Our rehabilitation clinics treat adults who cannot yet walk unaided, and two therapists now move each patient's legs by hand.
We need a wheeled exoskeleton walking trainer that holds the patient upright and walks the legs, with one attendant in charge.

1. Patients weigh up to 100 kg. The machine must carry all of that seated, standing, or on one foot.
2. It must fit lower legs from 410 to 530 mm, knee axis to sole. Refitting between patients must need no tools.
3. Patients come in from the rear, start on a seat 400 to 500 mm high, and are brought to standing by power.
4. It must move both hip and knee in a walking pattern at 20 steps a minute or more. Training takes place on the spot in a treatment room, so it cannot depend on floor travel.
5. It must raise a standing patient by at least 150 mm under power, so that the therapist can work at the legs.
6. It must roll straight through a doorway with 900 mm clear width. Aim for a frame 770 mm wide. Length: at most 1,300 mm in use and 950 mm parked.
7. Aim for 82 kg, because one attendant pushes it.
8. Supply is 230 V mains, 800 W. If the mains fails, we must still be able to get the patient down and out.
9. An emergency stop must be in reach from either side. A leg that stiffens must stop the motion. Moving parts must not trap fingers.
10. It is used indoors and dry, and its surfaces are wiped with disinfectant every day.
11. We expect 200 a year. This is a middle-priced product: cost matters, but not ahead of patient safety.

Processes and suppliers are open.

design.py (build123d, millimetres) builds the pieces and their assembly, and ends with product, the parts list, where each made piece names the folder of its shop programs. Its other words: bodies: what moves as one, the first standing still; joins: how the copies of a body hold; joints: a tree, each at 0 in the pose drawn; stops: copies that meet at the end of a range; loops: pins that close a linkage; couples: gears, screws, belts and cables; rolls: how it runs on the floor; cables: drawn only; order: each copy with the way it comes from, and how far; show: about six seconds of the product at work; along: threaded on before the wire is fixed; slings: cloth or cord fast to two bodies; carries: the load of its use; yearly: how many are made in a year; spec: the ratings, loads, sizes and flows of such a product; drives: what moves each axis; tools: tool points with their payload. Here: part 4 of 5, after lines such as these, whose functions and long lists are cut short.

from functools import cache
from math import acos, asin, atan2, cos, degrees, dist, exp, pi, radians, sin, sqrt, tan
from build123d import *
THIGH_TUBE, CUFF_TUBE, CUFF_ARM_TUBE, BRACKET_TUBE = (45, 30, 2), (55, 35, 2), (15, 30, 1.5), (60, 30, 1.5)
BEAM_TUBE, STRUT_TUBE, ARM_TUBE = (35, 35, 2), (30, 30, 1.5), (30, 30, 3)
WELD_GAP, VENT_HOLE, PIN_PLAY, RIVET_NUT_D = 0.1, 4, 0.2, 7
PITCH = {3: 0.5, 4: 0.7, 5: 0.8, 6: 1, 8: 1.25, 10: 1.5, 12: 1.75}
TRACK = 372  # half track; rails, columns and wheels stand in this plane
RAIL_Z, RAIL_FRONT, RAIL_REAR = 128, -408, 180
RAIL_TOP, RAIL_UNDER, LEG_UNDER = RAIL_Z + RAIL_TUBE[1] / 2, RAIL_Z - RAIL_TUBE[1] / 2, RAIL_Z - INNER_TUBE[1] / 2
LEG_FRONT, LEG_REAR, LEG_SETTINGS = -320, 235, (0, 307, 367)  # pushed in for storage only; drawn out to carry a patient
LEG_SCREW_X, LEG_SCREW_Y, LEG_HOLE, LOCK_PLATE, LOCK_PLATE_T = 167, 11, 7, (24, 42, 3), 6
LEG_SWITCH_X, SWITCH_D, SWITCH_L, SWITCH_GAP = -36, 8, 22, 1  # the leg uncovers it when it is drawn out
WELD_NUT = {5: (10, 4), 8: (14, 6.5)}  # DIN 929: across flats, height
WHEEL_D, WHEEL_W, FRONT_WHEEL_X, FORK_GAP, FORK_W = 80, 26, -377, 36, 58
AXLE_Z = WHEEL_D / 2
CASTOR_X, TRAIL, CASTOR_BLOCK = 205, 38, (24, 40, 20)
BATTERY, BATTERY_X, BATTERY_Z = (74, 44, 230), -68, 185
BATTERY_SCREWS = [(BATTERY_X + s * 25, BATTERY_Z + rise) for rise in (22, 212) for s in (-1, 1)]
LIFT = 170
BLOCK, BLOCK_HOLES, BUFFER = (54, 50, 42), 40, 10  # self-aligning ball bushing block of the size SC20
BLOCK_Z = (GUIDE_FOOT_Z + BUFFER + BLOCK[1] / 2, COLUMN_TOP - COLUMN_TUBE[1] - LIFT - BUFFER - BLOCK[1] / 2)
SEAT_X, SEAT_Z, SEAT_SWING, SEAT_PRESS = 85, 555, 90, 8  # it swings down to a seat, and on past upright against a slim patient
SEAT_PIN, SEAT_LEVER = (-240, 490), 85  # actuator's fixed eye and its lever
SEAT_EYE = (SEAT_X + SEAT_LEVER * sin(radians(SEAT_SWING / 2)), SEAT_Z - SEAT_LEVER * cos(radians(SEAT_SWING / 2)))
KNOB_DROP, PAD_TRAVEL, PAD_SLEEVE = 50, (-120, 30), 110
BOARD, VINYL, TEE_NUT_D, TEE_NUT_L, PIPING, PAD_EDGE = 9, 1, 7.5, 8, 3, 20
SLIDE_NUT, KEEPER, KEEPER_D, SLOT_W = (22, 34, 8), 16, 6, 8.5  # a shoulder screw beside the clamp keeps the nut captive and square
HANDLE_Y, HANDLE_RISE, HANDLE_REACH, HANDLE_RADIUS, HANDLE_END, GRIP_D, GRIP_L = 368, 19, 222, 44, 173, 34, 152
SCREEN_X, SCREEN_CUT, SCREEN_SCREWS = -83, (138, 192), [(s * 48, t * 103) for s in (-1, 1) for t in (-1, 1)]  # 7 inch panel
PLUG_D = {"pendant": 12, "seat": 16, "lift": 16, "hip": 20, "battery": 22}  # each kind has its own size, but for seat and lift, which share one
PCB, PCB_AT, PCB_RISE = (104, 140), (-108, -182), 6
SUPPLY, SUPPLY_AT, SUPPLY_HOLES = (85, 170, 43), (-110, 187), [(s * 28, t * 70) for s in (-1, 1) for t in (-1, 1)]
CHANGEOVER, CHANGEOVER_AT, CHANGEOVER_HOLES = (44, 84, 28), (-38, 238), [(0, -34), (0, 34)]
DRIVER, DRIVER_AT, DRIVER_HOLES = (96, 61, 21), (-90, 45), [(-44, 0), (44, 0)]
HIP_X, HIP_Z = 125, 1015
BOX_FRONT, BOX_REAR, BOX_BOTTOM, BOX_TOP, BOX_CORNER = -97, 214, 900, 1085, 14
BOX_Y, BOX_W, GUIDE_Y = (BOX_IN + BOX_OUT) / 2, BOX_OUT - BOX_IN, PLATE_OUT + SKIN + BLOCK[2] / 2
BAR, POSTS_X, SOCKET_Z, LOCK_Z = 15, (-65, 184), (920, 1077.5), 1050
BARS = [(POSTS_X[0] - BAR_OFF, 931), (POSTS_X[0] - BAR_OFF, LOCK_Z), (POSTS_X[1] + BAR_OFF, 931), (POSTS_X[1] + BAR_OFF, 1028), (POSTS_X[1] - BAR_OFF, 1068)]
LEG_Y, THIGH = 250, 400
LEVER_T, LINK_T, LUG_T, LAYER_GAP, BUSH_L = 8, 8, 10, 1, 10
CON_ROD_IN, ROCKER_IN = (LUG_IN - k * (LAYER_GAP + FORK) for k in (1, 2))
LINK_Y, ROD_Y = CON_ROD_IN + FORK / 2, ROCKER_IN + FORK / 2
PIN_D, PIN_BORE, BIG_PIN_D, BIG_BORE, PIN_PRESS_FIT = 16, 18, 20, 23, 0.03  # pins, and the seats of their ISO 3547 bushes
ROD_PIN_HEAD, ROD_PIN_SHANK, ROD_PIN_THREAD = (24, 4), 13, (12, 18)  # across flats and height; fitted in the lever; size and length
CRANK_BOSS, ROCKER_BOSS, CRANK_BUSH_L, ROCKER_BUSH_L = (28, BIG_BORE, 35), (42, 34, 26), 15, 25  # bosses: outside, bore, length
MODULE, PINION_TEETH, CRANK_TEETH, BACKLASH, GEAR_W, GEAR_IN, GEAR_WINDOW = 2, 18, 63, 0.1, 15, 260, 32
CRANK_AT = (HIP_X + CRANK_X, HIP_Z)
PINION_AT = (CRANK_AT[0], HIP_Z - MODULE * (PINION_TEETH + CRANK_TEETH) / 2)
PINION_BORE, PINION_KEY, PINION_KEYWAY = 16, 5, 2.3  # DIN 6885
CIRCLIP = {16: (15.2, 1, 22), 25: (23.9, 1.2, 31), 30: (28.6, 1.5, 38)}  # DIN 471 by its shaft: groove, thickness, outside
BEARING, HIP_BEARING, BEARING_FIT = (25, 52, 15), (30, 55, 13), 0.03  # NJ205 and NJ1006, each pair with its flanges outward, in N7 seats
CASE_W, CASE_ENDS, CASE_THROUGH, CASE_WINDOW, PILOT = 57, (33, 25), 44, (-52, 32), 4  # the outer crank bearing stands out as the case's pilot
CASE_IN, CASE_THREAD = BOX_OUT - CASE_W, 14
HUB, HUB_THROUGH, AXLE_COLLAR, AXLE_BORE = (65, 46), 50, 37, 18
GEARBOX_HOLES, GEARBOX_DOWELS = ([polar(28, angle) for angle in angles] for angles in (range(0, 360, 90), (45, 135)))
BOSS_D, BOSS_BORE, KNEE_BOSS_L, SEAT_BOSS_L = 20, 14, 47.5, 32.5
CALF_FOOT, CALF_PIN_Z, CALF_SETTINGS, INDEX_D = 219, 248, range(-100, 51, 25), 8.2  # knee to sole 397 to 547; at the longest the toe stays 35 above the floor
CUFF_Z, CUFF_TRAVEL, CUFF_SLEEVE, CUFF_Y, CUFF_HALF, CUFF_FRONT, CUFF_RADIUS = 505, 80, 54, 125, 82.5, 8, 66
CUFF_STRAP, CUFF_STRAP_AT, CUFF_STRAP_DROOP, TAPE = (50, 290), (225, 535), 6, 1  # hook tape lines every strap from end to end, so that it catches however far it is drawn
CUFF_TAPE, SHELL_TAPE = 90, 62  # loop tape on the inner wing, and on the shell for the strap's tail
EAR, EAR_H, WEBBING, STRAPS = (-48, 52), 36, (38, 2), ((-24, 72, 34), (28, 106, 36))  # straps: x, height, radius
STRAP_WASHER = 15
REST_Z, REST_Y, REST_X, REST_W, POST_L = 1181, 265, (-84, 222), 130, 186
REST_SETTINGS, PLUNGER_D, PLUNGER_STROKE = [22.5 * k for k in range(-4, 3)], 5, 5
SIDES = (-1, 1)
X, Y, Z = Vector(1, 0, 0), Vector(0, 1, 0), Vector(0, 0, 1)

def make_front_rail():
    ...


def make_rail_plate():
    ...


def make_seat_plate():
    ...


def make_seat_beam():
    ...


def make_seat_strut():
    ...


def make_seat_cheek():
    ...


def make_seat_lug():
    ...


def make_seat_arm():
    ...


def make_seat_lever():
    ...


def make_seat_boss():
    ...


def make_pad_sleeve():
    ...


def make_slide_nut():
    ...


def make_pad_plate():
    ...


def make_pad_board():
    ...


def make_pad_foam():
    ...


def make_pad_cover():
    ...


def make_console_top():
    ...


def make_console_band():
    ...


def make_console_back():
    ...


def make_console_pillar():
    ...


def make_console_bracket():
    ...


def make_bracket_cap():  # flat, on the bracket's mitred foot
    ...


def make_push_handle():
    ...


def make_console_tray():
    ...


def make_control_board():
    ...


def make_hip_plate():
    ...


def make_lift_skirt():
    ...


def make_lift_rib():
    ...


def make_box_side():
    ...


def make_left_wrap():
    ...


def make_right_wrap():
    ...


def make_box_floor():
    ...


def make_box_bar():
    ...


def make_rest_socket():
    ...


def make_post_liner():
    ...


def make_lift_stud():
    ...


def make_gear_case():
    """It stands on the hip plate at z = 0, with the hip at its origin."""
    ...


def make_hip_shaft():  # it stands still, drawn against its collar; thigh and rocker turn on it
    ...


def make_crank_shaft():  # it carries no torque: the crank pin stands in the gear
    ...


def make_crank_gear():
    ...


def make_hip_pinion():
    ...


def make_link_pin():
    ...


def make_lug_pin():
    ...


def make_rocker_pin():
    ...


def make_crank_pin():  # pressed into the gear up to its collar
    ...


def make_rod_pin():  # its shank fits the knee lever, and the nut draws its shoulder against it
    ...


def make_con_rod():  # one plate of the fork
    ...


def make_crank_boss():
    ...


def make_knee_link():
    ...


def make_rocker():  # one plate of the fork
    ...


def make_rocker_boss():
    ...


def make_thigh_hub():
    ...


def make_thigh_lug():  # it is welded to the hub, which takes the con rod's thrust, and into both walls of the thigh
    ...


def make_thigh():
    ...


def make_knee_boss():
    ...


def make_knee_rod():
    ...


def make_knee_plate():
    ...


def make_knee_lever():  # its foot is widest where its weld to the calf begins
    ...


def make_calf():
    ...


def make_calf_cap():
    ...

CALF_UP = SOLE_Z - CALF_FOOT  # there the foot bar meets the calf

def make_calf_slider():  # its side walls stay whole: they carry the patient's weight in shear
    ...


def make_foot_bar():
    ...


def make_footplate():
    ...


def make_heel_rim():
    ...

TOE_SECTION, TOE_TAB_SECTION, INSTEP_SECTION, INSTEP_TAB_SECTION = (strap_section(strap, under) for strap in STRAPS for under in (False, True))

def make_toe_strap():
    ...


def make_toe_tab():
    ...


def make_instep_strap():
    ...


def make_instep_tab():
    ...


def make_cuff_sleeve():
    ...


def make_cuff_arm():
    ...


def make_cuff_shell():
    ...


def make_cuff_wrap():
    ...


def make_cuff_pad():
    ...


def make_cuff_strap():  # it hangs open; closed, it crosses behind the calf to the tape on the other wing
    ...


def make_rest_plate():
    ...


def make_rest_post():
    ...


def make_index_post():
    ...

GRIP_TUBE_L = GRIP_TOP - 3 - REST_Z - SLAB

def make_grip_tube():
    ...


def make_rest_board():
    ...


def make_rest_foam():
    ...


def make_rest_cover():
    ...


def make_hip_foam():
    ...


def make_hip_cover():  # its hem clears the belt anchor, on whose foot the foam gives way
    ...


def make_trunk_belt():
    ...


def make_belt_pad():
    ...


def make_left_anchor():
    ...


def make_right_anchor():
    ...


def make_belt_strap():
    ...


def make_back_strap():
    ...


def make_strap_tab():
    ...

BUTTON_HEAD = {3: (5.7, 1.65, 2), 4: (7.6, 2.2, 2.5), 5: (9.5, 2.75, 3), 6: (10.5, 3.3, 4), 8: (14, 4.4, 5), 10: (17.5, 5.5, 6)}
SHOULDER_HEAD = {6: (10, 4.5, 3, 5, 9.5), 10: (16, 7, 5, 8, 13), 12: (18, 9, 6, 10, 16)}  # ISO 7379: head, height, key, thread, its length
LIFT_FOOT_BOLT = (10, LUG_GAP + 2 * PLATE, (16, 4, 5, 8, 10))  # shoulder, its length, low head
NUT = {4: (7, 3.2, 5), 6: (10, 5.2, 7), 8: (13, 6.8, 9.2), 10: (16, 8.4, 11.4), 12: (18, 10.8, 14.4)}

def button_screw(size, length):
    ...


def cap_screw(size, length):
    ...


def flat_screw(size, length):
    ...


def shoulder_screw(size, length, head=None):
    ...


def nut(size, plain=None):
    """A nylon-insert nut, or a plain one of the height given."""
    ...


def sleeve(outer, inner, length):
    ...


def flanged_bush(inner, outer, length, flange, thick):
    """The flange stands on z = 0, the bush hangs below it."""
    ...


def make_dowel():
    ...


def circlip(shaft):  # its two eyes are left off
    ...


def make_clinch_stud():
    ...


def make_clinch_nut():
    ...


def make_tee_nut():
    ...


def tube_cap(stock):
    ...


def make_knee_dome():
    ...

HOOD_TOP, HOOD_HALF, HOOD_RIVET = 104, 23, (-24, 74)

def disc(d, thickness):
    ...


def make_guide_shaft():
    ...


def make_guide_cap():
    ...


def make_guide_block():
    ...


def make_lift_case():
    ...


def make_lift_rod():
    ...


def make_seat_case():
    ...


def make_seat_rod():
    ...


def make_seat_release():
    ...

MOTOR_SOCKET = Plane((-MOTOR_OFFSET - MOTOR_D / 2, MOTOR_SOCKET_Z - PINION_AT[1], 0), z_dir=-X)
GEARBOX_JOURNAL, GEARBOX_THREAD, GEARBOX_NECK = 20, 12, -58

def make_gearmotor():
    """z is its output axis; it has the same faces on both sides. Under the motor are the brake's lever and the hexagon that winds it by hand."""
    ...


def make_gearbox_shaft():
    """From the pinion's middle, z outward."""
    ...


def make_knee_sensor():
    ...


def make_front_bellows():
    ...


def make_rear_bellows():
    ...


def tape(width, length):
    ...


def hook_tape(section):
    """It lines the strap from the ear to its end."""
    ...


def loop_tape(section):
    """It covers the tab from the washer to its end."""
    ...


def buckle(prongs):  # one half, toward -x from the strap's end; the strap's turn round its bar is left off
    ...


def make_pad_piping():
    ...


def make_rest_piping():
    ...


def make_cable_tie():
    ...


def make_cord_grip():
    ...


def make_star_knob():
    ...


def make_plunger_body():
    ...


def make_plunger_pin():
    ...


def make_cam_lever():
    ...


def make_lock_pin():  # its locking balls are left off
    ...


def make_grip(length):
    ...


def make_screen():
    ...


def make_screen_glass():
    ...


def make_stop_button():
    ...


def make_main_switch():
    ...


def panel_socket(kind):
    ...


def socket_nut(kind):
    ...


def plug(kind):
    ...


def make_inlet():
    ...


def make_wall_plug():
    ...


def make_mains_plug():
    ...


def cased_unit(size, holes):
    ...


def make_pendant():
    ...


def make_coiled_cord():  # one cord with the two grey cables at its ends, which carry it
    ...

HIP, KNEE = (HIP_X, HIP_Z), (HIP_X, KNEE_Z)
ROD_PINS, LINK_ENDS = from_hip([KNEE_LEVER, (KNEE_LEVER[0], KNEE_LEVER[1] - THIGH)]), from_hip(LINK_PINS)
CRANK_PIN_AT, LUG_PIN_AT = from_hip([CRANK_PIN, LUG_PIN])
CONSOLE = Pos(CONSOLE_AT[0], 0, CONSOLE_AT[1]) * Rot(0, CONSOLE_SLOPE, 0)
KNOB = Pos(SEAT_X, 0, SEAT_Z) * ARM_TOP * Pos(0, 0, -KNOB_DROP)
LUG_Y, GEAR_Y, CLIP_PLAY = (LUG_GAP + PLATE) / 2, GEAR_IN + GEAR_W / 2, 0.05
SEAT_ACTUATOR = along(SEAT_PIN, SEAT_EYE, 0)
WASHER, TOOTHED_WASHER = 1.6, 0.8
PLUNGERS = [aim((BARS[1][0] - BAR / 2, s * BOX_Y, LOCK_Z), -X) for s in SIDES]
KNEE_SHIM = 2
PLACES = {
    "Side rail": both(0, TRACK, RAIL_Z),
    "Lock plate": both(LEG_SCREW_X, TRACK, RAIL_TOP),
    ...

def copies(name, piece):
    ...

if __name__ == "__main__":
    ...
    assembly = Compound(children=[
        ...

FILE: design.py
        *copies("Battery screw", button_screw(5, 8)),  # Battery screw
        *copies("Cord grip", make_cord_grip()),  # Cord grip
        *copies("Front rail", make_front_rail()),  # Front rail
        *copies("Rail plate", make_rail_plate()),  # Rail plate
        *copies("Rail bolt", button_screw(6, 40)),  # Rail bolt
        *copies("Rail nut", nut(6)),  # Rail nut
        *copies("Cable tie", make_cable_tie()),  # Cable tie
        *copies("Seat plate", make_seat_plate()),  # Seat plate
        *copies("Seat washer", sleeve(12, 6.4, WASHER)),  # Seat washer
        *copies("Seat bolt", button_screw(6, 45)),  # Seat bolt
        *copies("Seat beam", make_seat_beam()),  # Seat beam
        *copies("Seat strut", make_seat_strut()),  # Seat strut
        *copies("Seat cheek", make_seat_cheek()),  # Seat cheek
        *copies("Seat lug", make_seat_lug()),  # Seat lug
        *copies("Seat arm", make_seat_arm()),  # Seat arm
        *copies("Seat lever", make_seat_lever()),  # Seat lever
        *copies("Seat boss", make_seat_boss()),  # Seat boss
        *copies("Seat bush", flanged_bush(12, BOSS_BORE, 11, 20, 1)),  # Seat bush
        *copies("Seat pivot", shoulder_screw(12, 45)),  # Seat pivot
        *copies("Seat pivot nut", nut(10)),  # Seat pivot nut
        *copies("Seat actuator case", make_seat_case()),  # Seat actuator case
        *copies("Seat actuator rod", make_seat_rod()),  # Seat actuator rod
        *copies("Seat release", make_seat_release()),  # Seat release
        *copies("Seat eye pin", shoulder_screw(10, 25)),  # Seat eye pin
        *copies("Seat eye nut", nut(8)),  # Seat eye nut
        *copies("Arm cap", tube_cap(ARM_TUBE)),  # Arm cap
        *copies("Pad sleeve", make_pad_sleeve()),  # Pad sleeve
        *copies("Pad nut", make_slide_nut()),  # Pad nut
        *copies("Pad keeper", shoulder_screw(KEEPER_D, KEEPER_D)),  # Pad keeper
        *copies("Pad knob", make_star_knob()),  # Pad knob
        *copies("Pad plate", make_pad_plate()),  # Pad plate
        *copies("Pad board", make_pad_board()),  # Pad board
        *copies("Pad foam", make_pad_foam()),  # Pad foam
        *copies("Pad cover", make_pad_cover()),  # Pad cover
        *copies("Pad piping", make_pad_piping()),  # Pad piping
        *copies("Pad tee nut", make_tee_nut()),  # Pad tee nut
        *copies("Pad screw", button_screw(6, 12)),  # Pad screw
        *copies("Console top", make_console_top()),  # Console top
        *copies("Console band", make_console_band()),  # Console band
        *copies("Console back", make_console_back()),  # Console back
        *copies("Console pillar", make_console_pillar()),  # Console pillar
        *copies("Console bracket", make_console_bracket()),  # Console bracket
        *copies("Bracket cap", make_bracket_cap()),  # Bracket cap
        *copies("Bracket bolt", cap_screw(8, 100)),  # Bracket bolt
        *copies("Bracket nut", nut(8)),  # Bracket nut
        *copies("Push handle", make_push_handle()),  # Push handle
        *copies("Push grip", make_grip(GRIP_L)),  # Push grip
        *copies("Console tray", make_console_tray()),  # Console tray
        *copies("Tray screw", button_screw(4, 8)),  # Tray screw
        *copies("Touchscreen", make_screen()),  # Touchscreen
        *copies("Screen glass", make_screen_glass()),  # Screen glass
        *copies("Screen screw", button_screw(3, 5)),  # Screen screw
        *copies("Stop button", make_stop_button()),  # Stop button
        *copies("Main switch", make_main_switch()),  # Main switch
        *copies("Switch nut", sleeve(29, 22, 6)),  # Switch nut
        *copies("Panel socket", panel_socket("lift")),  # Panel socket
        *copies("Seat socket", panel_socket("seat")),  # Seat socket
        *copies("Hip socket", panel_socket("hip")),  # Hip socket
        *copies("Pendant socket", panel_socket("pendant")),  # Pendant socket
        *copies("Battery socket", panel_socket("battery")),  # Battery socket
        *copies("Socket nut", socket_nut("lift")),  # Socket nut
        *copies("Hip socket nut", socket_nut("hip")),  # Hip socket nut
        *copies("Pendant socket nut", socket_nut("pendant")),  # Pendant socket nut
        *copies("Battery socket nut", socket_nut("battery")),  # Battery socket nut
        *copies("Plug", plug("lift")),  # Plug
        *copies("Seat plug", plug("seat")),  # Seat plug
        *copies("Hip plug", plug("hip")),  # Hip plug
        *copies("Pendant plug", plug("pendant")),  # Pendant plug
        *copies("Battery plug", plug("battery")),  # Battery plug
        *copies("Mains inlet", make_inlet()),  # Mains inlet
        *copies("Mains plug", make_mains_plug()),  # Mains plug
        *copies("Wall plug", make_wall_plug()),  # Wall plug
        *copies("Earth stud", make_clinch_stud()),  # Earth stud
        *copies("Earth washer", sleeve(8, 4.3, TOOTHED_WASHER)),  # Earth washer
        *copies("Earth nut", nut(4, NUT[4][1])),  # Earth nut
        *copies("Earth lock nut", nut(4)),  # Earth lock nut
        *copies("Power supply", cased_unit(SUPPLY, SUPPLY_HOLES)),  # Power supply
        *copies("Changeover", cased_unit(CHANGEOVER, CHANGEOVER_HOLES)),  # Changeover
        *copies("Hip driver", cased_unit(DRIVER, DRIVER_HOLES)),  # Hip driver
        *copies("Unit screw", button_screw(4, 6)),  # Unit screw
        *copies("Board standoff", sleeve(4.2, 3, PCB_RISE)),  # Board standoff
        *copies("Control board", make_control_board()),  # Control board
        *copies("Board screw", button_screw(3, 6)),  # Board screw
        *copies("Pendant", make_pendant()),  # Pendant
        *copies("Pendant key", disc(13, 1.2)),  # Pendant key
        *copies("Coiled cord", make_coiled_cord()),  # Coiled cord
        *copies("Lift actuator case", make_lift_case()),  # Lift actuator case
        *copies("Lift actuator rod", make_lift_rod()),  # Lift actuator rod
        *copies("Lift foot bolt", shoulder_screw(*LIFT_FOOT_BOLT)),  # Lift foot bolt
        *copies("Lift foot nut", nut(8)),  # Lift foot nut
        *copies("Lift stud", make_lift_stud()),  # Lift stud
        *copies("Lift stud screw", button_screw(8, 16)),  # Lift stud screw
        *copies("Lift eye pin", shoulder_screw(10, 16)),  # Lift eye pin
        *copies("Guide shaft", make_guide_shaft()),  # Guide shaft
        *copies("Guide cap", make_guide_cap()),  # Guide cap
        *copies("Guide screw", button_screw(8, 20)),  # Guide screw
        *copies("Lift skirt", make_lift_skirt()),  # Lift skirt
        *copies("Guide block", make_guide_block()),  # Guide block
        *copies("Block screw", cap_screw(5, 50)),  # Block screw
        *copies("Lift rib", make_lift_rib()),  # Lift rib
        *copies("Rib screw", cap_screw(5, 50)),  # Rib screw
        *copies("Lift buffer", sleeve(28, 21, BUFFER)),  # Lift buffer
        *copies("Hip plate", make_hip_plate()),  # Hip plate
        *copies("Box side", make_box_side()),  # Box side
        *copies("Left wrap", make_left_wrap()),  # Left wrap
        *copies("Right wrap", make_right_wrap()),  # Right wrap
        *copies("Box bar", make_box_bar()),  # Box bar
        *copies("Rest socket", make_rest_socket()),  # Rest socket
        *copies("Post liner", make_post_liner()),  # Post liner
        *copies("Outer bar screw", button_screw(6, 25)),  # Outer bar screw
        *copies("Inner bar screw", button_screw(6, 16)),  # Inner bar screw
        *copies("Left anchor", make_left_anchor()),  # Left anchor
        *copies("Right anchor", make_right_anchor()),  # Right anchor
        *copies("Anchor screw", flat_screw(6, 20)),  # Anchor screw
        *copies("Box floor", make_box_floor()),  # Box floor
        *copies("Floor screw", button_screw(4, 8)),  # Floor screw
        *copies("Front bellows", make_front_bellows()),  # Front bellows
        *copies("Rear bellows", make_rear_bellows()),  # Rear bellows
        *copies("Plunger body", make_plunger_body()),  # Plunger body
        *copies("Plunger pin", make_plunger_pin()),  # Plunger pin
        *copies("Hip foam", make_hip_foam()),  # Hip foam
        *copies("Hip cover", make_hip_cover()),  # Hip cover
        *copies("Hip tab", make_strap_tab()),  # Hip tab
        *copies("Trunk belt", make_trunk_belt()),  # Trunk belt
        *copies("Belt pad", make_belt_pad()),  # Belt pad
        *copies("Belt strap", make_belt_strap()),  # Belt strap
        *copies("Back strap", make_back_strap()),  # Back strap
        *copies("Buckle plug", buckle(prongs=True)),  # Buckle plug
        *copies("Buckle socket", buckle(prongs=False)),  # Buckle socket
        *copies("Plate dowel", make_dowel()),  # Plate dowel
        *copies("Gear case", make_gear_case()),  # Gear case
        *copies("Case screw", button_screw(8, 20)),  # Case screw
        *copies("Bearing outer ring", sleeve(BEARING[1], 35.1, BEARING[2])),  # Bearing outer ring
        *copies("Bearing inner ring", sleeve(35, BEARING[0], BEARING[2])),  # Bearing inner ring
        *copies("Hip cap", disc(60, 0.8)),  # Hip cap
        *copies("Gearmotor", make_gearmotor()),  # Gearmotor
        *copies("Gearbox screw", button_screw(6, 16)),  # Gearbox screw
        *copies("Motor plug", plug("hip")),  # Motor plug
        *copies("Gearbox shaft", make_gearbox_shaft()),  # Gearbox shaft
        *copies("Hip pinion", make_hip_pinion()),  # Hip pinion
        *copies("Pinion clip", circlip(PINION_BORE)),  # Pinion clip
        *copies("Crank gear", make_crank_gear()),  # Crank gear
        *copies("Crank shaft", make_crank_shaft()),  # Crank shaft
        *copies("Crank spacer", sleeve(35, BEARING[0] + PIN_PLAY, CASE_IN - GEAR_IN - GEAR_W)),  # Crank spacer
        *copies("Crank clip", circlip(BEARING[0])),  # Crank clip
        *copies("Crank pin", make_crank_pin()),  # Crank pin
        *copies("Con rod", make_con_rod()),  # Con rod
        *copies("Crank boss", make_crank_boss()),  # Crank boss
        *copies("Crank bush", sleeve(BIG_BORE, BIG_PIN_D, CRANK_BUSH_L)),  # Crank bush
        *copies("Knee link", make_knee_link()),  # Knee link
        *copies("Link bush", sleeve(PIN_BORE, PIN_D, BUSH_L)),  # Link bush
        *copies("Link pin", make_link_pin()),  # Link pin
        *copies("Lug pin", make_lug_pin()),  # Lug pin
        *copies("Lug bush", sleeve(PIN_BORE, PIN_D, BUSH_L)),  # Lug bush
        *copies("Lug clip", circlip(PIN_D)),  # Lug clip
        *copies("Hip shaft", make_hip_shaft()),  # Hip shaft
        *copies("Hip clip", circlip(HIP_BEARING[0])),  # Hip clip
        *copies("Hub outer ring", sleeve(HIP_BEARING[1], 38.1, HIP_BEARING[2])),  # Hub outer ring
        *copies("Hub inner ring", sleeve(38, HIP_BEARING[0], HIP_BEARING[2])),  # Hub inner ring
        *copies("Hub spacer", sleeve(36, HIP_BEARING[0] + PIN_PLAY, HUB[1] - 2 * HIP_BEARING[2])),  # Hub spacer
        *copies("Thigh hub", make_thigh_hub()),  # Thigh hub
        *copies("Thigh", make_thigh()),  # Thigh
        *copies("Thigh lug", make_thigh_lug()),  # Thigh lug
        *copies("Thigh rivet nut", sleeve(RIVET_NUT_D, 5, 10)),  # Thigh rivet nut
        *copies("Thigh screw", button_screw(5, 8)),  # Thigh screw
        *copies("Knee boss", make_knee_boss()),  # Knee boss
        *copies("Knee bush", flanged_bush(12, BOSS_BORE, 11, 20, 1)),  # Knee bush
        *copies("Knee dome", make_knee_dome()),  # Knee dome
        *copies("Rocker", make_rocker()),  # Rocker
        *copies("Rocker boss", make_rocker_boss()),  # Rocker boss
        *copies("Rocker bush", sleeve(ROCKER_BOSS[1], HIP_BEARING[0], ROCKER_BUSH_L)),  # Rocker bush
        *copies("Rocker pin", make_rocker_pin()),  # Rocker pin
        *copies("Knee rod", make_knee_rod()),  # Knee rod
        *copies("Upper rod bush", sleeve(PIN_BORE, PIN_D, BUSH_L)),  # Upper rod bush
        *copies("Upper rod pin", make_link_pin()),  # Upper rod pin
        *copies("Knee sensor", make_knee_sensor()),  # Knee sensor
        *copies("Sensor screw", button_screw(4, 10)),  # Sensor screw
        *copies("Rod bush", sleeve(BIG_BORE, BIG_PIN_D, BUSH_L)),  # Rod bush
        *copies("Rod pin", make_rod_pin()),  # Rod pin
        *copies("Rod nut", nut(ROD_PIN_THREAD[0])),  # Rod nut
        *copies("Calf", make_calf()),  # Calf
        *copies("Calf cap", make_calf_cap()),  # Calf cap
        *copies("Knee plate", make_knee_plate()),  # Knee plate
        *copies("Knee lever", make_knee_lever()),  # Knee lever
        *copies("Knee pin", shoulder_screw(12, 65)),  # Knee pin
        *copies("Knee shim", sleeve(18, 12 + PIN_PLAY, KNEE_SHIM)),  # Knee shim
        *copies("Knee nut", nut(10)),  # Knee nut
        *copies("Calf bolt", button_screw(8, 65)),  # Calf bolt
        *copies("Cuff sleeve", make_cuff_sleeve()),  # Cuff sleeve
        *copies("Cuff nut", make_slide_nut()),  # Cuff nut
        *copies("Cuff keeper", shoulder_screw(KEEPER_D, KEEPER_D)),  # Cuff keeper
        *copies("Cuff lever", make_cam_lever()),  # Cuff lever
        *copies("Cuff arm", make_cuff_arm()),  # Cuff arm
        *copies("Cuff cap", tube_cap(CUFF_ARM_TUBE)),  # Cuff cap
        *copies("Cuff shell", make_cuff_shell()),  # Cuff shell
        *copies("Cuff wrap", make_cuff_wrap()),  # Cuff wrap
        *copies("Cuff pad", make_cuff_pad()),  # Cuff pad
        *copies("Cuff strap", make_cuff_strap()),  # Cuff strap
        *copies("Cuff hook tape", tape(*CUFF_STRAP)),  # Cuff hook tape
        *copies("Cuff loop tape", tape(CUFF_STRAP[0], CUFF_TAPE)),  # Cuff loop tape
        *copies("Shell loop tape", tape(CUFF_STRAP[0], SHELL_TAPE)),  # Shell loop tape
        *copies("Cuff tab", make_strap_tab()),  # Cuff tab
        *copies("Calf slider", make_calf_slider()),  # Calf slider
        *copies("Calf pin", make_lock_pin()),  # Calf pin
        *copies("Foot bar", make_foot_bar()),  # Foot bar
        *copies("Footplate", make_footplate()),  # Footplate
        *copies("Heel rim", make_heel_rim()),  # Heel rim
        *copies("Foot screw", button_screw(6, 10)),  # Foot screw
        *copies("Toe strap", make_toe_strap()),  # Toe strap
        *copies("Toe tab", make_toe_tab()),  # Toe tab
        *copies("Instep strap", make_instep_strap()),  # Instep strap
        *copies("Instep tab", make_instep_tab()),  # Instep tab
        *copies("Toe hook tape", hook_tape(TOE_SECTION)),  # Toe hook tape
        *copies("Toe loop tape", loop_tape(TOE_TAB_SECTION)),  # Toe loop tape
        *copies("Instep hook tape", hook_tape(INSTEP_SECTION)),  # Instep hook tape
        *copies("Instep loop tape", loop_tape(INSTEP_TAB_SECTION)),  # Instep loop tape
        *copies("Strap nut", make_clinch_nut()),  # Strap nut
        *copies("Strap washer", sleeve(STRAP_WASHER, 5.3, 1)),  # Strap washer
        *copies("Strap screw", button_screw(5, 8)),  # Strap screw
        *copies("Rest plate", make_rest_plate()),  # Rest plate
        *copies("Index post", make_index_post()),  # Index post
        *copies("Rest post", make_rest_post()),  # Rest post
        *copies("Grip tube", make_grip_tube()),  # Grip tube
        *copies("Upright grip", make_grip(GRIP_TUBE_L + 3)),  # Upright grip
        *copies("Rest board", make_rest_board()),  # Rest board
        *copies("Rest foam", make_rest_foam()),  # Rest foam
        *copies("Rest cover", make_rest_cover()),  # Rest cover
        *copies("Rest piping", make_rest_piping()),  # Rest piping
        *copies("Rest tee nut", make_tee_nut()),  # Rest tee nut
        *copies("Rest screw", button_screw(6, 16)),  # Rest screw
    ])

# What the pieces are
STEEL, STRONG, SHEET, ALLOY, WHITE = "mild steel S235", "structural steel S355", "steel DC01", "aluminium 6061-T6", "white paint"
MADE = {
    (STEEL, WHITE): "Side rail, Lock plate, Rail spacer, Seat spacer, Bow spacer, Column spacer, Bracket spacer, Calf spacer, Guide collar, Brace, Loop handle, Fork plate, Guide foot, Lift lug, Front bow, Castor block, "
                    "Seat beam, Seat strut, Seat cheek, Seat lug, Seat lever, Seat boss, Pad sleeve, Pad plate, Console pillar, Push handle, "
                    "Thigh, Thigh hub, Knee boss, Knee rod, Calf cap, Knee plate, Cuff sleeve, Cuff arm, Footplate",
    (STRONG, WHITE): "Left column, Right column, Rear leg, Front rail, Rail plate, Seat plate, Seat arm, Console back, Console bracket, Thigh lug, Knee lever, Calf, Calf slider, Foot bar",
    (SHEET, WHITE): "Console top, Console band, Bracket cap, Cuff shell, Heel rim",
    ("aluminium 5052-H32", WHITE): "Outer panel, Inner panel, Battery panel, Lift skirt, Console tray, Box side, Box floor, Left wrap, Right wrap",
    (STEEL, "zinc steel"): "Slide nut, Lift stud",
    (STRONG, "zinc steel"): "Con rod, Crank boss, Knee link, Rocker, Rocker boss",
    ("steel C45", "blackened steel"): "Hip shaft, Crank shaft, Crank gear, Hip pinion",
    ("case-hardening steel 16MnCr5", "blackened steel"): "Crank pin, Link pin, Lug pin, Rocker pin, Rod pin",
    (ALLOY, WHITE): "Hip plate, Rest plate, Index post, Rest post, Grip tube",
    (ALLOY, "black paint"): "Left anchor, Right anchor",
    (ALLOY, "aluminium"): "Gear case, Box bar, Rest socket, Lift rib",
    ("plywood", "#6f6e6a paint"): "Pad board, Rest board",
    ("foam", "#d9d2b8 plastic"): "Pad foam, Rest foam",
    ("foam", "black plastic"): "Hip foam",
    ("leather", "#6f6e6a plastic"): "Pad cover, Rest cover",  # vinyl upholstery cloth
    ("fabric", "black fabric"): "Hip cover, Trunk belt, Belt strap, Back strap, Strap tab, Cuff wrap, Cuff strap, Toe strap, Toe tab, Instep strap, Instep tab",
    ("foam", "black fabric"): "Belt pad, Cuff pad",  # closed-cell sheet, bought faced with jersey
    ("ABS", "#16224f plastic"): "Panel liner",
    ("rubber NBR", "black rubber"): "Post liner",
    ("FR4", "green plastic"): "Control board",
}
STANDARD = {
    "ISO7380 M3x5": "Screen screw", "ISO7380 M3x6": "Board screw", "ISO7380 M4x6": "Unit screw", "ISO7380 M4x8": "Tray screw, Floor screw", "ISO7380 M4x10": "Sensor screw",
    "ISO7380 M5x8": "Panel screw, Inner panel screw, Battery screw, Thigh screw, Strap screw",
    "ISO7380 M6x10": "Foot screw", "ISO7380 M6x12": "Pad screw, Leg screw", "ISO7380 M6x16": "Inner bar screw, Gearbox screw, Rest screw", "ISO7380 M6x25": "Outer bar screw",
    "ISO7380 M6x40": "Rail bolt", "ISO7380 M6x45": "Seat bolt", "ISO7380 M6x60": "Bow bolt",
    "ISO7380 M8x16": "Lift stud screw", "ISO7380 M8x20": "Guide screw, Case screw", "ISO7380 M8x55": "Axle bolt", "ISO7380 M8x65": "Calf bolt",
    "ISO4762 M8x100": "Bracket bolt", "ISO4762 M5x50": "Block screw, Rib screw", "ISO10642 M6x20": "Anchor screw", "ISO2338 6x16": "Plate dowel",
    "ISO4032 M4": "Earth nut", "ISO4035 M8x1": "Leg switch nut",
    "ISO10511 M4": "Earth lock nut", "ISO7040 M6": "Bow nut, Rail nut", "ISO7040 M8": "Axle nut, Seat eye nut, Bracket nut, Lift foot nut", "ISO7040 M10": "Seat pivot nut, Knee nut", "ISO7040 M12": "Rod nut",
    "ISO7089 M6": "Seat washer", "CLINCH M5": "Strap nut", "STUD M4x15": "Earth stud", "STANDOFF M3x6": "Board standoff",
}


def thread(d, start, end, male=False, pitch=None):
    return {"male": male, "d": d, "pitch": pitch or PITCH[d], "from": list(start), "to": list(end)}


def bought(name, finish, material, grams=None, *threads):
    return {"bought": name, "finish": finish, "material": material, **({"grams": grams} if grams else {}), **({"threads": list(threads)} if threads else {})}


def shoulder(size, length, head=None):
    *_, d, reach = head or SHOULDER_HEAD[size]
    name = f"low-head shoulder screw {size} x {length}, M{d} x {reach}" if head else f"shoulder screw {size} x {length}, M{d}"
    return bought(f"{name}, hardened and ground", "blackened steel", "alloy steel 42CrMo4", None, thread(d, (0, 0, -length), (0, 0, -length - reach), True))


def bush(name, kind="plain bush"):
    return bought(f"{kind} {name}, PTFE-lined bronze", "bronze", "phosphor bronze")


def clip(shaft):
    return bought(f"circlip DIN 471 {shaft} x {CIRCLIP[shaft][1]}", "blackened steel", "spring steel") | {"flexible": True}


CONTACTS = {"pendant": "8 contacts of 2 A", "seat": "5 contacts of 7 A", "lift": "6 contacts of 5 A", "hip": "3 contacts of 20 A and 12 of 3 A", "battery": "2 contacts of 40 A"}


def connector(kind, panel):
    d, name = PLUG_D[kind], "panel socket" if panel else "cable plug with cord grip"
    threads = [thread(d, (0, 0, 0), (0, 0, -8), True, 1), thread(d, (0, 0, 2), (0, 0, 9), True, 1)] if panel else [thread(d, (0, 0, 2.5), (0, 0, 9), False, 1)]
    return bought(f"keyed round {name} {d} mm, {CONTACTS[kind]}", "chrome", "zinc", round(d * d / (25 if panel else 16)), *threads)


def panel_nut(kind):
    return bought(f"panel nut M{PLUG_D[kind]} x 1", "chrome", "brass C360", None, thread(PLUG_D[kind], (0, 0, 0), (0, 0, 3), False, 1))


WHEEL, CASTOR = "wheel 80 x 26 with ball bearings and axle tube, 100 kg", "swivel castor 80 with total brake, M12 stem, 100 kg"
GEARMOTOR = ("hypoid-helical gearbox 70:1, 50 N m, 100 N m peak, with brushless motor 24 V 250 W 3000 rpm 0.8 N m, multi-turn absolute encoder, sensor input, "
             "spring-applied brake with release lever, and hexagon for winding by hand")
LIFT_UNIT = "in-line linear actuator 24 V 60 W, 1500 N, 170 stroke, self-locking, with Hall sensor, end switches and socket for winding by hand"
SEAT_UNIT = "linear actuator 24 V 80 W, 10000 N, 130 stroke, self-locking, with safety nut, potentiometer, end switches and braked quick release"
HUB_BEARING, CRANK_BEARING = "cylindrical roller bearing NJ1006, 30 x 55 x 13, greased, 17 kN static", "cylindrical roller bearing NJ205, 25 x 52 x 15, greased, 27 kN static"
PLUNGER = "spring-loaded index plunger M8, 5 mm pin, with knob"
SCREEN, HANDSET = "7 inch touchscreen panel 24 V 5 W, RS-485, with M3 inserts", "ten-key hand control 5 V with tube clip"
TEE_NUT = bought("tee nut M6 x 8", "zinc steel", STEEL, None, thread(6, (0, 0, 1), (0, 0, -TEE_NUT_L)))
RIVET_NUT = bought("knurled rivet nut M5, flush head", "zinc steel", STEEL, None, thread(5, (0, 0, 0), (0, 0, 10)))
WELT = bought("vinyl piping 3 mm", "#858480 plastic", "leather")  # rectangular in section
GRIP = bought("foam grip for 25 mm tube, closed end, cut to length", "black rubber", "foam", 25)
UNITS = {
    "Front tyre": bought(WHEEL, "black rubber", "TPU", 60),
    "Front hub": bought(WHEEL, "white plastic", "PA6", 90),
    "Front axle": bought(WHEEL, "zinc steel", STEEL, 25),
    "Castor stem": bought(CASTOR, "chrome", STEEL, 130, thread(12, (0, 0, LEG_UNDER), (0, 0, LEG_UNDER + 18), True)),
    "Castor hood": bought(CASTOR, "white plastic", "PA6-GF30", 190),
    "Castor pedal": bought(CASTOR, "dark grey plastic", "PA6", 15),
    "Castor cap": bought(CASTOR, "black plastic", "PA6", 2),
    "Castor rivet": bought(CASTOR, "blackened steel", STEEL, 2),
    "Castor tyre": bought(CASTOR, "black rubber", "TPU", 60),
    "Castor hub": bought(CASTOR, "white plastic", "PA6", 90),
    "Leg cap": bought("ribbed tube insert 45 x 25", "white plastic", "HDPE"),
    "Cuff cap": bought("ribbed tube insert 30 x 15", "white plastic", "HDPE"),
    "Guide cap": bought("ribbed cover plug for a 14 mm bore", "white plastic", "HDPE"),
    "Hip cap": bought("self-adhesive cover disc 60", "white plastic", "PVC"),

    "Arm cap": bought("ribbed tube insert 30 x 30", "white plastic", "HDPE"),
    "Battery": bought("cased lithium-ion battery 25.2 V 9 Ah, 30 A, with protection, fuse, thermistor and M5 inserts", "blue plastic", "ABS V0", 1350,
                      *[thread(5, (x - BATTERY_X, 0, z - BATTERY_Z), (x - BATTERY_X, 9, z - BATTERY_Z)) for x, z in BATTERY_SCREWS]),
    "Seat bush": bush("12 x 14 x 12", "flanged plain bush"), "Knee bush": bush("12 x 14 x 12", "flanged plain bush"),
    "Rocker bush": bush("30 x 34 x 25"), "Crank bush": bush("20 x 23 x 15"), "Rod bush": bush("20 x 23 x 10"), **dict.fromkeys(("Link bush", "Lug bush", "Upper rod bush"), bush("16 x 18 x 10")),
    "Seat pivot": shoulder(12, 45), "Knee pin": shoulder(12, 65), "Seat eye pin": shoulder(10, 25), "Lift eye pin": shoulder(10, 16),
    **{name: shoulder(KEEPER_D, KEEPER_D) for name in ("Pad keeper", "Cuff keeper", "Leg keeper")}, "Lift foot bolt": shoulder(*LIFT_FOOT_BOLT),
    "Knee dome": bought("domed ribbed tube insert 45 x 30", "black plastic", "HDPE"),
    "Knee shim": bought("support washer DIN 988 12 x 18 x 2", "zinc steel", STEEL),
    "Knee sensor": bought("bolt-on strain sensor 5 V, 500 microstrain, with amplifier and lead", "steel", "stainless steel 304", 15),
    "Pinion clip": clip(PINION_BORE), "Lug clip": clip(PIN_D), "Crank clip": clip(BEARING[0]), "Hip clip": clip(HIP_BEARING[0]),
    "Hub outer ring": bought(HUB_BEARING, "steel", "bearing steel 100Cr6", 80), "Hub inner ring": bought(HUB_BEARING, "steel", "bearing steel 100Cr6", 40),
    "Bearing outer ring": bought(CRANK_BEARING, "steel", "bearing steel 100Cr6", 85), "Bearing inner ring": bought(CRANK_BEARING, "steel", "bearing steel 100Cr6", 50),
    "Leg weld nut": bought("weld nut DIN 929 M5", "steel", STEEL, None, thread(5, (0, 0, 0), (0, 0, WELD_NUT[5][1]))),
    "Switch weld nut": bought("weld nut DIN 929 M8 x 1", "steel", STEEL, None, thread(SWITCH_D, (0, 0, 0), (0, 0, WELD_NUT[SWITCH_D][1]), False, 1)),
    "Seat actuator case": bought(SEAT_UNIT, "black plastic", "PA6-GF30", 1700),
    "Seat actuator rod": bought(SEAT_UNIT, "chrome", "stainless steel 304", 400),
    "Seat release": bought(SEAT_UNIT, "red plastic", "PA6-GF30", 20),
    "Lift actuator case": bought(LIFT_UNIT, "black paint", ALLOY, 1150),
    "Lift actuator rod": bought(LIFT_UNIT, "chrome", "stainless steel 304", 300),
    "Pad knob": bought("star knob 50, M8 x 35 steel stud", "black plastic", "PA6-GF30", 48, thread(8, (0, 0, 0), (0, 0, -35), True)),
    "Plunger body": bought(PLUNGER, "zinc steel", STEEL, 8, thread(8, (0, 0, 0), (0, 0, -BAR), True)),
    "Plunger pin": bought(PLUNGER, "black plastic", "stainless steel 303", 10),
    "Cuff lever": bought("cam lever M8 x 16", "chrome", "zinc", 45, thread(8, (0, 0, 0), (0, 0, -16), True)),
    "Calf pin": bought("ball lock pin 8 x 30 with ring", "chrome", "stainless steel 304"),
    "Outer rivet nut": RIVET_NUT, "Inner rivet nut": RIVET_NUT, "Thigh rivet nut": RIVET_NUT, "Pad tee nut": TEE_NUT, "Rest tee nut": TEE_NUT, "Push grip": GRIP, "Upright grip": GRIP,
    "Touchscreen": bought(SCREEN, "dark grey plastic", "PC-ABS V0", 480, *[thread(3, (x, y, 0), (x, y, 5)) for x, y in SCREEN_SCREWS]),
    "Screen glass": bought(SCREEN, "black glass", "glass", 30),
    "Stop button": bought("emergency stop switch 22 mm, latching, two normally closed contacts, 24 V 3 A", "#7a1410 plastic", "PC V0", 45, thread(22, (0, 0, 0), (0, 0, -14), True, 1)),
    "Main switch": bought("round rocker switch 22 mm, 24 V 30 A", "black plastic", "PA6 V0", 20, thread(22, (0, 0, 0), (0, 0, -12), True, 1)),
    "Switch nut": bought("panel nut M22 x 1", "black plastic", "PA6", None, thread(22, (0, 0, 0), (0, 0, 6), False, 1)),
    "Panel socket": connector("lift", True), "Plug": connector("lift", False), "Socket nut": panel_nut("lift"), "Motor plug": connector("hip", False),
    **{f"{kind.title()} {part}": connector(kind, part == "socket") for kind in ("seat", "hip", "pendant", "battery") for part in ("socket", "plug")},
    **{f"{kind.title()} socket nut": panel_nut(kind) for kind in ("hip", "pendant", "battery")},
    "Earth washer": bought("serrated lock washer DIN 6798 A 4.3", "zinc steel", "spring steel"),
    "Mains inlet": bought("snap-in mains inlet IEC 60320 C14 with switch and fuse 230 V 6.3 A", "black plastic", "PA6 V0", 30),
    "Mains plug": bought("cord connector IEC 60320 C13, 230 V 10 A", "black plastic", "PVC", 25),
    "Wall plug": bought("earthed mains plug 230 V 10 A", "black plastic", "PVC", 35),
    "Power supply": bought("enclosed medical power supply 230 V to 24 V 800 W with fan", "aluminium", ALLOY, 810, *[thread(4, (x, y, 0), (x, y, 7)) for x, y in SUPPLY_HOLES]),
    "Changeover": bought("DC UPS module 24 V 40 A, mains first: back-to-back battery switch that closes only under 22.5 V in, charger 29.4 V 2 A, state and charging pause on RS-485", "black paint", ALLOY, 140, *[thread(4, (x, y, 0), (x, y, 7)) for x, y in CHANGEOVER_HOLES]),
    "Hip driver": bought("brushless servo driver 24 V 15 A, 30 A peak, with brake output, braking resistor, analogue input and RS-485", "black paint", ALLOY, 200, *[thread(4, (x, y, 0), (x, y, 7)) for x, y in DRIVER_HOLES]),
    "Pendant": bought(HANDSET, "light grey plastic", "ABS", 130),
    "Pendant key": bought(HANDSET, "#3f6fc0 plastic", "silicone", 1),
    "Coiled cord": bought("coiled cord, 8 cores, 5 mm", "light grey plastic", "TPU", 70),
    "Guide shaft": bought("hardened and ground hollow guide shaft 20 h6 x 14, with M8 end plug", "chrome", "hardened shaft steel", 620, thread(8, (0, 0, 0), (0, 0, 20))),
    "Guide block": bought("linear bearing block of the size SC20 with a self-aligning ball bushing, 2.5 kN", "aluminium", ALLOY, 240),
    "Lift buffer": bought("rubber buffer ring 28 x 21 x 10", "black rubber", "rubber NBR"),
    "Leg switch": bought("inductive switch M8 x 22 with end lead, 5 V, normally closed, 2 mm", "brass", "brass C360", 8, thread(SWITCH_D, (0, 0, 0), (0, 0, SWITCH_L), True, 1)),
    "Gearmotor": bought(GEARMOTOR, "dark grey paint", "aluminium A380", 2750, thread(PLUG_D["hip"], *[MOTOR_SOCKET.from_local_coords((0, 0, z)) for z in (2, 9)], True, 1),
                        *[thread(6, (x, y, s * CASE_W / 2), (x, y, s * (CASE_W / 2 - GEARBOX_THREAD))) for x, y in GEARBOX_HOLES for s in SIDES]),
    "Gearbox shaft": bought(GEARMOTOR, "steel", "steel C45", 170),
    "Strap washer": bought("washer ISO 7093 5.3 x 15 x 1", "zinc steel", STEEL),
    "Crank spacer": bought("shim ring DIN 988 25 x 35 x 1", "steel", STEEL),  # picked from 0.8 to 1.2 so that the circlip seats with 0.1 of float
    "Hub spacer": bought("bearing spacer 36 x 30.2 x 20", "steel", STEEL),
    "Front bellows": bought("flat concertina cover 58 wide, 30 to 200 long, with self-adhesive ends", "black fabric", "fabric", 12),
    "Rear bellows": bought("flat concertina cover 66 wide, 15 to 120 long, with collar and self-adhesive ends", "black fabric", "fabric", 8),
    **{f"{place} {side} tape": bought(f"sew-on {side} tape {width} wide", "black fabric", "fabric") for place, width in (("Cuff", CUFF_STRAP[0]), ("Toe", WEBBING[0]), ("Instep", WEBBING[0])) for side in ("hook", "loop")},
    "Shell loop tape": bought("self-adhesive loop tape 50 wide", "black fabric", "fabric"),
    "Buckle plug": bought("side-release buckle 38, 1500 N, plug half with adjuster", "black plastic", "acetal (POM)", 12),
    "Buckle socket": bought("side-release buckle 38, 1500 N, socket half", "black plastic", "acetal (POM)", 14),
    "Pad piping": WELT, "Rest piping": WELT,
    "Cable tie": bought("cable tie 4.8 x 200", "black plastic", "PA6") | {"flexible": True},
    "Cord grip": bought("self-adhesive cord grip, 6 to 8 mm", "black plastic", "PA6"),
}


def listed(names):
    return names.split(", ")


def every(names):
    return [f"{name}-{k + 1}" for name in listed(names) for k in range(len(PLACES[name]))]


def on(side, names):
    """The copies on the left (0) or right (1)."""
    return [copy for name in listed(names) for copy in every(name)[side * len(PLACES[name]) // 2:(side + 1) * len(PLACES[name]) // 2]]


def join(how, firsts, seconds):
    """Copies in pairs; the shorter list is spread over the longer one."""
    count = max(len(firsts), len(seconds))
    return [[firsts[k * len(firsts) // count], seconds[k * len(seconds) // count], how] for k in range(count)]


def joined(how, *pairs):
    return [entry for a, b in pairs for entry in join(how, every(a), every(b))]


def put(names, way=None, travel=40):
    return {"put": names, "from": list(way), "travel": travel} if way else {"put": names}


def lead_in(names, *moves):
    return {"put": names, "path": [list(move) for move in moves]}


def group(name, *steps):
    return {"group": name, "steps": list(steps)}


def hinge(name, parent, child, at, axis=Y, **more):
    return {"name": name, "type": "hinge", "on": parent, "moves": child, "at": list(at), "axis": list(axis), **more}


def screw(name, parent, at, axis, size, turns):
    """A screw that is backed off by hand to free a setting, and is out after so many turns; it is a body of the same name."""
    return {"name": name, "type": "screw", "on": parent, "moves": name, "at": list(at), "axis": list(axis), "pitch": PITCH[size], "range": [0, 360 * turns], "comes_out": True}


def slide(name, parent, child, at, axis, travel, **more):
    return {"name": name, "type": "slide", "on": parent, "moves": child, "at": list(at), "axis": list(axis), "range": list(travel), **more}


COLUMNS, WRAPS, ANCHORS, BUCKLE_HALVES = "Left column, Right column", "Left wrap, Right wrap", "Left anchor, Right anchor", "Buckle plug, Buckle socket"
HANDS = ("left", "right")
ARM_UP, ARM_BACK, FACE_UP = KNOB.z_axis.direction, KNOB.x_axis.direction, CONSOLE.z_axis.direction
REST_DOWN = BOX_TOP + BUTTON_HEAD[6][1] - REST_Z
LEG_TURNS, KNOB_TURNS = 4, 6  # until the tip has left its index hole
LEG_SCREWS = [[f"{hand} leg screw {n}" for n in (1, 2)] for hand in HANDS]
BODIES, JOINTS, LOOPS, COUPLES, STOP_LIST, DRIVES = {"frame": ["Front bow-1"]}, [], [], [], [], []
for k, (s, hand) in enumerate(zip(SIDES, HANDS)):
    one = lambda name: on(k, name)[0]
    BODIES |= {f"{hand} {body}": on(k, names) for body, names in {
        "front wheel": "Front tyre, Front hub",
        "rear leg": "Rear leg, Castor block, Leg weld nut, Leg keeper, Leg cap, Castor stem",
        "castor": "Castor hood, Castor pedal, Castor cap, Castor rivet",
        "rear wheel": "Castor tyre, Castor hub",
        "carriage": "Hip plate, Lift skirt, Box side, Box bar, Rest socket, Post liner, Outer bar screw, Inner bar screw, Box floor, Floor screw, Front bellows, Rear bellows, Plate dowel, Gear case, Case screw, "
                    "Bearing outer ring, Hip cap, Gearmotor, Gearbox screw, Motor plug, Hip shaft, Hip clip, Hub inner ring, Hub spacer, "
                    "Plunger body, Anchor screw, Hip foam, Hip cover, Hip tab, Belt strap, Back strap, Guide block, Block screw, Lift rib, Rib screw, Lift buffer, Lift stud, Lift stud screw, Lift eye pin, Lift actuator rod",
        "plunger": "Plunger pin",
        "pinion": "Gearbox shaft, Hip pinion, Pinion clip",
        "crank": "Crank gear, Crank shaft, Crank spacer, Crank clip, Crank pin, Bearing inner ring",
        "con rod": "Con rod, Crank boss, Crank bush, Link pin, Lug pin, Lug clip",
        "link": "Knee link, Link bush",
        "thigh": "Thigh, Thigh hub, Thigh lug, Lug bush, Hub outer ring, Thigh rivet nut, Thigh screw, Knee boss, Knee bush, Knee dome",
        "rocker": "Rocker, Rocker boss, Rocker bush, Rocker pin, Upper rod pin",
        "knee rod": "Knee rod, Rod bush, Upper rod bush, Knee sensor, Sensor screw",
        "calf": "Calf, Calf spacer, Calf cap, Knee plate, Knee lever, Knee pin, Knee shim, Knee nut, Calf bolt, Rod pin, Rod nut",
        "cuff": "Cuff sleeve, Cuff nut, Cuff keeper, Cuff lever, Cuff arm, Cuff cap, Cuff shell, Cuff wrap, Cuff pad, Cuff strap, Cuff hook tape, Cuff loop tape, Shell loop tape, Cuff tab",
        "calf pin": "Calf pin",
        "foot": "Calf slider, Foot bar, Footplate, Heel rim, Foot screw, Toe strap, Toe tab, Instep strap, Instep tab, Toe hook tape, Toe loop tape, Instep hook tape, Instep loop tape, "
                "Strap nut, Strap washer, Strap screw",
        "rest": "Rest plate, Index post, Rest post, Grip tube, Upright grip, Rest board, Rest foam, Rest cover, Rest piping, Rest tee nut, Rest screw"}.items()}
    BODIES[f"{hand} carriage"] += [every(pair)[k] for pair in (WRAPS, ANCHORS, BUCKLE_HALVES)]
    for name, copy, place in zip(LEG_SCREWS[k], on(k, "Leg screw"), PLACES["Leg screw"][2 * k:]):
        BODIES[name] = [copy]
        JOINTS += [screw(name, "frame", place.position, Z, 6, 13)]
    leg = lambda x, z, y=LEG_Y: (x, s * y, z)
    JOINTS += [
        slide(f"{hand} lift", "frame", f"{hand} carriage", leg(0, BLOCK_Z[1], GUIDE_Y), Z, (0, LIFT)),
        hinge(f"{hand} crank", f"{hand} carriage", f"{hand} crank", leg(*CRANK_AT, CASE_IN + CASE_W / 2), -Y),
        hinge(f"{hand} pinion", f"{hand} carriage", f"{hand} pinion", leg(*PINION_AT, GEAR_Y), -Y),
        hinge(f"{hand} con rod", f"{hand} crank", f"{hand} con rod", leg(*CRANK_PIN_AT, CON_ROD_IN + CRANK_BOSS[2] / 2)),
        hinge(f"{hand} link", f"{hand} con rod", f"{hand} link", leg(*LINK_ENDS[0], LINK_Y)),
        hinge(f"{hand} hip", f"{hand} carriage", f"{hand} thigh", leg(*HIP)),
        hinge(f"{hand} knee", f"{hand} thigh", f"{hand} calf", leg(*KNEE), -Y),
        hinge(f"{hand} rocker", f"{hand} carriage", f"{hand} rocker", leg(*HIP, ROD_Y), -Y),
        hinge(f"{hand} knee rod", f"{hand} calf", f"{hand} knee rod", leg(*ROD_PINS[1], ROD_Y)),
        slide(f"{hand} calf pin", f"{hand} calf", f"{hand} calf pin", leg(HIP_X, CALF_PIN_Z), X, (0, 45), loose=True),
        slide(f"{hand} calf length", f"{hand} calf", f"{hand} foot", leg(HIP_X, CALF_PIN_Z), -Z, (CALF_UP, CALF_SETTINGS[-1]), after={f"{hand} calf pin": 45}, comes_out=True,
              holds_by=[one("Calf pin"), one("Calf slider")]),
        slide(f"{hand} cuff height", f"{hand} calf", f"{hand} cuff", leg(HIP_X, CUFF_Z), -Z, (0, CUFF_TRAVEL), holds_by=[one("Cuff nut"), one("Calf")]),
        slide(f"{hand} plunger", f"{hand} carriage", f"{hand} plunger", PLUNGERS[k].position, -X, (0, PLUNGER_STROKE), holds_by=[one("Plunger body"), one("Plunger pin")]),
        slide(f"{hand} rest height", f"{hand} carriage", f"{hand} rest", leg(POSTS_X[0], LOCK_Z, BOX_Y), Z, (REST_DOWN, REST_SETTINGS[-1]), after={f"{hand} plunger": PLUNGER_STROKE}, comes_out=True,
              holds_by=[one("Plunger pin"), one("Index post")]),
        slide(f"{hand} base length", "frame", f"{hand} rear leg", leg(LEG_SCREW_X, RAIL_Z, TRACK), X, (0, LEG_SETTINGS[-1]), after=dict.fromkeys(LEG_SCREWS[k], 360 * LEG_TURNS),
              holds_by=[one("Leg screw"), one("Rear leg")]),
        hinge(f"{hand} swivel", f"{hand} rear leg", f"{hand} castor", leg(CASTOR_X, HOOD_TOP, TRACK), Z),
        hinge(f"{hand} rear wheel", f"{hand} castor", f"{hand} rear wheel", leg(CASTOR_X - TRAIL, AXLE_Z, TRACK)),
        hinge(f"{hand} front wheel", "frame", f"{hand} front wheel", leg(FRONT_WHEEL_X, AXLE_Z, TRACK))]
    LOOPS += [{"between": [f"{hand} {a}", f"{hand} {b}"], "at": list(leg(*at, y)), "axis": list(Y)} for a, b, at, y in (
        ("con rod", "thigh", LUG_PIN_AT, LEG_Y), ("link", "rocker", LINK_ENDS[1], LINK_Y), ("knee rod", "rocker", ROD_PINS[0], ROD_Y))]
    COUPLES += [{"follows": f"{hand} pinion", "drive": f"{hand} crank", "ratio": -CRANK_TEETH / PINION_TEETH, "between": [one("Hip pinion"), one("Crank gear")]}]
    STOP_LIST += [{"joint": f"{hand} {joint}", "at": at, "between": pair} for joint, at, pair in (
        ("lift", 0, [one("Lift buffer"), one("Guide foot")]), ("lift", LIFT, [on(k, "Lift buffer")[2], one("Guide collar")]),
        ("calf length", CALF_UP, [one("Foot bar"), one("Calf")]),
        ("cuff height", 0, [one("Cuff keeper"), one("Calf")]), ("cuff height", CUFF_TRAVEL, [one("Cuff lever"), one("Calf")]),
        ("rest height", REST_DOWN, [one("Rest screw"), every(WRAPS)[k]]),
        ("base length", 0, [one("Castor stem"), one("Side rail")]), ("base length", LEG_SETTINGS[-1], [one("Leg keeper"), one("Side rail")]))]
    # Crank: 0.8 N m x 70 x 3.5 at 82% gives 160 N m and 72 degrees a second, which is 24 steps a minute; the driver's limit of 18 A gives the peak.
    # A patient of 100 kg on the longest calf asks 126 N m with half his weight on each footplate, and up to 209 with all of it on one.
    # Lift: its self-locking screw stands as its brake
    DRIVES += [{"joint": f"{hand} crank", "by": [one("Gearmotor"), one("Gearbox shaft")], "rated": 160, "peak": 240, "speed": 72, "brake": True},
               {"joint": f"{hand} lift", "by": [one("Lift actuator case"), one("Lift actuator rod")], "rated": 1500, "peak": 1500, "speed": 8, "brake": True}]
BODIES["left carriage"] += every("Trunk belt, Belt pad")
BODIES |= {
    "seat arm": every("Seat arm, Seat lever, Seat boss, Seat bush, Arm cap") + ["Seat eye pin-2", "Seat eye nut-2"],
    "pelvic pad": every("Pad sleeve, Pad nut, Pad keeper, Pad plate, Pad board, Pad foam, Pad cover, Pad piping, Pad tee nut, Pad screw"),
    "pad knob": every("Pad knob"), "seat actuator": every("Seat actuator case, Seat release"), "seat rod": every("Seat actuator rod")}
# The lowered seat lies behind the castors of the short base, so it goes down only while both leg switches report their leg drawn out.
LEGS_FREE, LEGS_OUT = dict.fromkeys(sum(LEG_SCREWS, []), 360 * LEG_TURNS), {f"{hand} base length": LEG_SETTINGS[1] for hand in HANDS}
JOINTS += [
    hinge("seat", "frame", "seat arm", (SEAT_X, 0, SEAT_Z), range=[-SEAT_PRESS, SEAT_SWING], after=LEGS_OUT),
    slide("pad height", "seat arm", "pelvic pad", KNOB.position, ARM_UP, PAD_TRAVEL, after={"pad knob": 360 * KNOB_TURNS}, holds_by=["Pad nut-1", "Seat arm-1"]),  # the knob's tip in its index hole carries the load
    screw("pad knob", "pelvic pad", KNOB.position, ARM_BACK, 8, 29),
    hinge("seat actuator", "frame", "seat actuator", (SEAT_PIN[0], 0, SEAT_PIN[1])),
    {"name": "seat rod", "type": "slide", "on": "seat actuator", "moves": "seat rod", "at": [SEAT_EYE[0], 0, SEAT_EYE[1]], "axis": list(SEAT_ACTUATOR.x_axis.direction)}]
LOOPS += [{"between": ["seat rod", "seat arm"], "at": [SEAT_EYE[0], 0, SEAT_EYE[1]], "axis": list(Y)}]
STOP_LIST += [{"joint": "pad height", "at": end, "between": [copy, "Seat arm-1"]} for end, copy in zip(PAD_TRAVEL, ("Pad keeper-1", "Pad knob-1"))]
# Seat: 10000 N on a lever whose arm is 60 at the seat and at upright. Its self-locking screw stands as its brake
DRIVES += [{"joint": "seat", "by": ["Seat actuator case-1", "Seat actuator rod-1"], "rated": 600, "peak": 600, "speed": 2.2, "brake": True}]

# MIG welds on tube and plate, TIG on thin sheet and aluminium. Screws in the tapped holes of hips and legs go in with threadlocker, which is not listed
JOINS = joined("weld", (COLUMNS, "Side rail"), ("Brace", "Side rail"), ("Brace", COLUMNS), ("Loop handle", COLUMNS), ("Fork plate", "Side rail"), ("Guide foot", COLUMNS), ("Lift lug", "Side rail"),
               ("Castor block", "Rear leg"), ("Rail plate", "Front rail"), ("Seat beam", "Seat plate"), ("Seat strut", "Seat plate"), ("Seat strut", "Seat beam"), ("Seat cheek", "Seat beam"),
               ("Seat lug", "Seat plate"), ("Seat lug", "Seat beam"), ("Seat lever", "Seat arm"), ("Seat boss", "Seat arm"), ("Pad plate", "Pad sleeve"), ("Console band", "Console top"),
               ("Console back", "Console top"), ("Console back", "Console band"), ("Console pillar", "Console top"), ("Console bracket", "Console back"), ("Bracket cap", "Console bracket"),
               ("Push handle", "Console back"), (WRAPS, "Box side"), ("Knee boss", "Thigh"), ("Thigh hub", "Thigh"), ("Thigh lug", "Thigh"), ("Crank boss", "Con rod"), ("Rocker boss", "Rocker"),
               ("Thigh lug", "Thigh hub"), ("Knee lever", "Calf"), ("Calf cap", "Calf"), ("Cuff arm", "Cuff sleeve"), ("Cuff shell", "Cuff arm"), ("Switch weld nut", "Side rail"), ("Leg weld nut", "Rear leg"),
               ("Foot bar", "Calf slider"), ("Heel rim", "Footplate"), ("Index post", "Rest plate"), ("Rest post", "Rest plate"), ("Grip tube", "Rest plate"), ("Lock plate", "Side rail"), ("Rail spacer", COLUMNS),
               ("Column spacer", COLUMNS), ("Guide collar", COLUMNS), ("Seat spacer", "Front rail"), ("Bow spacer", "Front bow"), ("Bracket spacer", "Console bracket"), ("Calf spacer", "Calf"))
JOINS += join("weld", every("Rail plate"), every("Front rail")[::-1])
JOINS += joined("press", ("Leg cap", "Rear leg"), ("Arm cap", "Seat arm"), ("Cuff cap", "Cuff arm"), ("Guide cap", "Guide shaft"), ("Strap nut", "Footplate"), ("Knee dome", "Thigh"),
                ("Seat bush", "Seat boss"), ("Knee bush", "Knee boss"), ("Rocker bush", "Rocker boss"), ("Rod bush", "Knee rod"), ("Crank bush", "Crank boss"), ("Plate dowel", "Hip plate"),
                ("Upper rod bush", "Knee rod"), ("Link bush", "Knee link"), ("Lug bush", "Thigh lug"), ("Crank pin", "Crank gear"), ("Lug pin", "Con rod"), ("Rocker pin", "Rocker"),
                ("Bearing outer ring", "Gear case"), ("Bearing inner ring", "Crank shaft"), ("Crank shaft", "Crank gear"), ("Hub outer ring", "Thigh hub"),
                ("Pad tee nut", "Pad board"), ("Rest tee nut", "Rest board"), ("Push grip", "Push handle"), ("Upright grip", "Grip tube"), ("Board standoff", "Console tray"),
                ("Earth stud", "Console tray, Console back"), ("Mains plug", "Mains inlet"))
for k in (0, 1):
    JOINS += [[bar, on(k, "Rest socket")[x > 0], "weld"] for bar, (x, _) in zip(on(k, "Box bar"), BARS)]
    JOINS += join("press", on(k, "Link pin, Upper rod pin"), on(k, "Con rod, Rocker")[::2])
JOINS += joined("glue", ("Panel liner", "Outer panel"), ("Hip cap", "Hip plate"), ("Pad foam", "Pad board"), ("Pad cover", "Pad board"), ("Rest foam", "Rest board"), ("Rest cover", "Rest board"),
                ("Hip foam", "Box side"), ("Hip cover", "Hip foam"), ("Cuff wrap", "Cuff shell"), ("Shell loop tape", "Cuff shell"), ("Cuff pad", "Cuff wrap"), ("Belt pad", "Trunk belt"), ("Lift buffer", "Guide block"),
                ("Post liner", "Rest socket"), *[(f"{end} bellows", piece) for end in ("Front", "Rear") for piece in (WRAPS, "Thigh")])
JOINS += joined("crimp", ("Outer rivet nut", COLUMNS), ("Inner rivet nut", COLUMNS), ("Thigh rivet nut", "Thigh"))
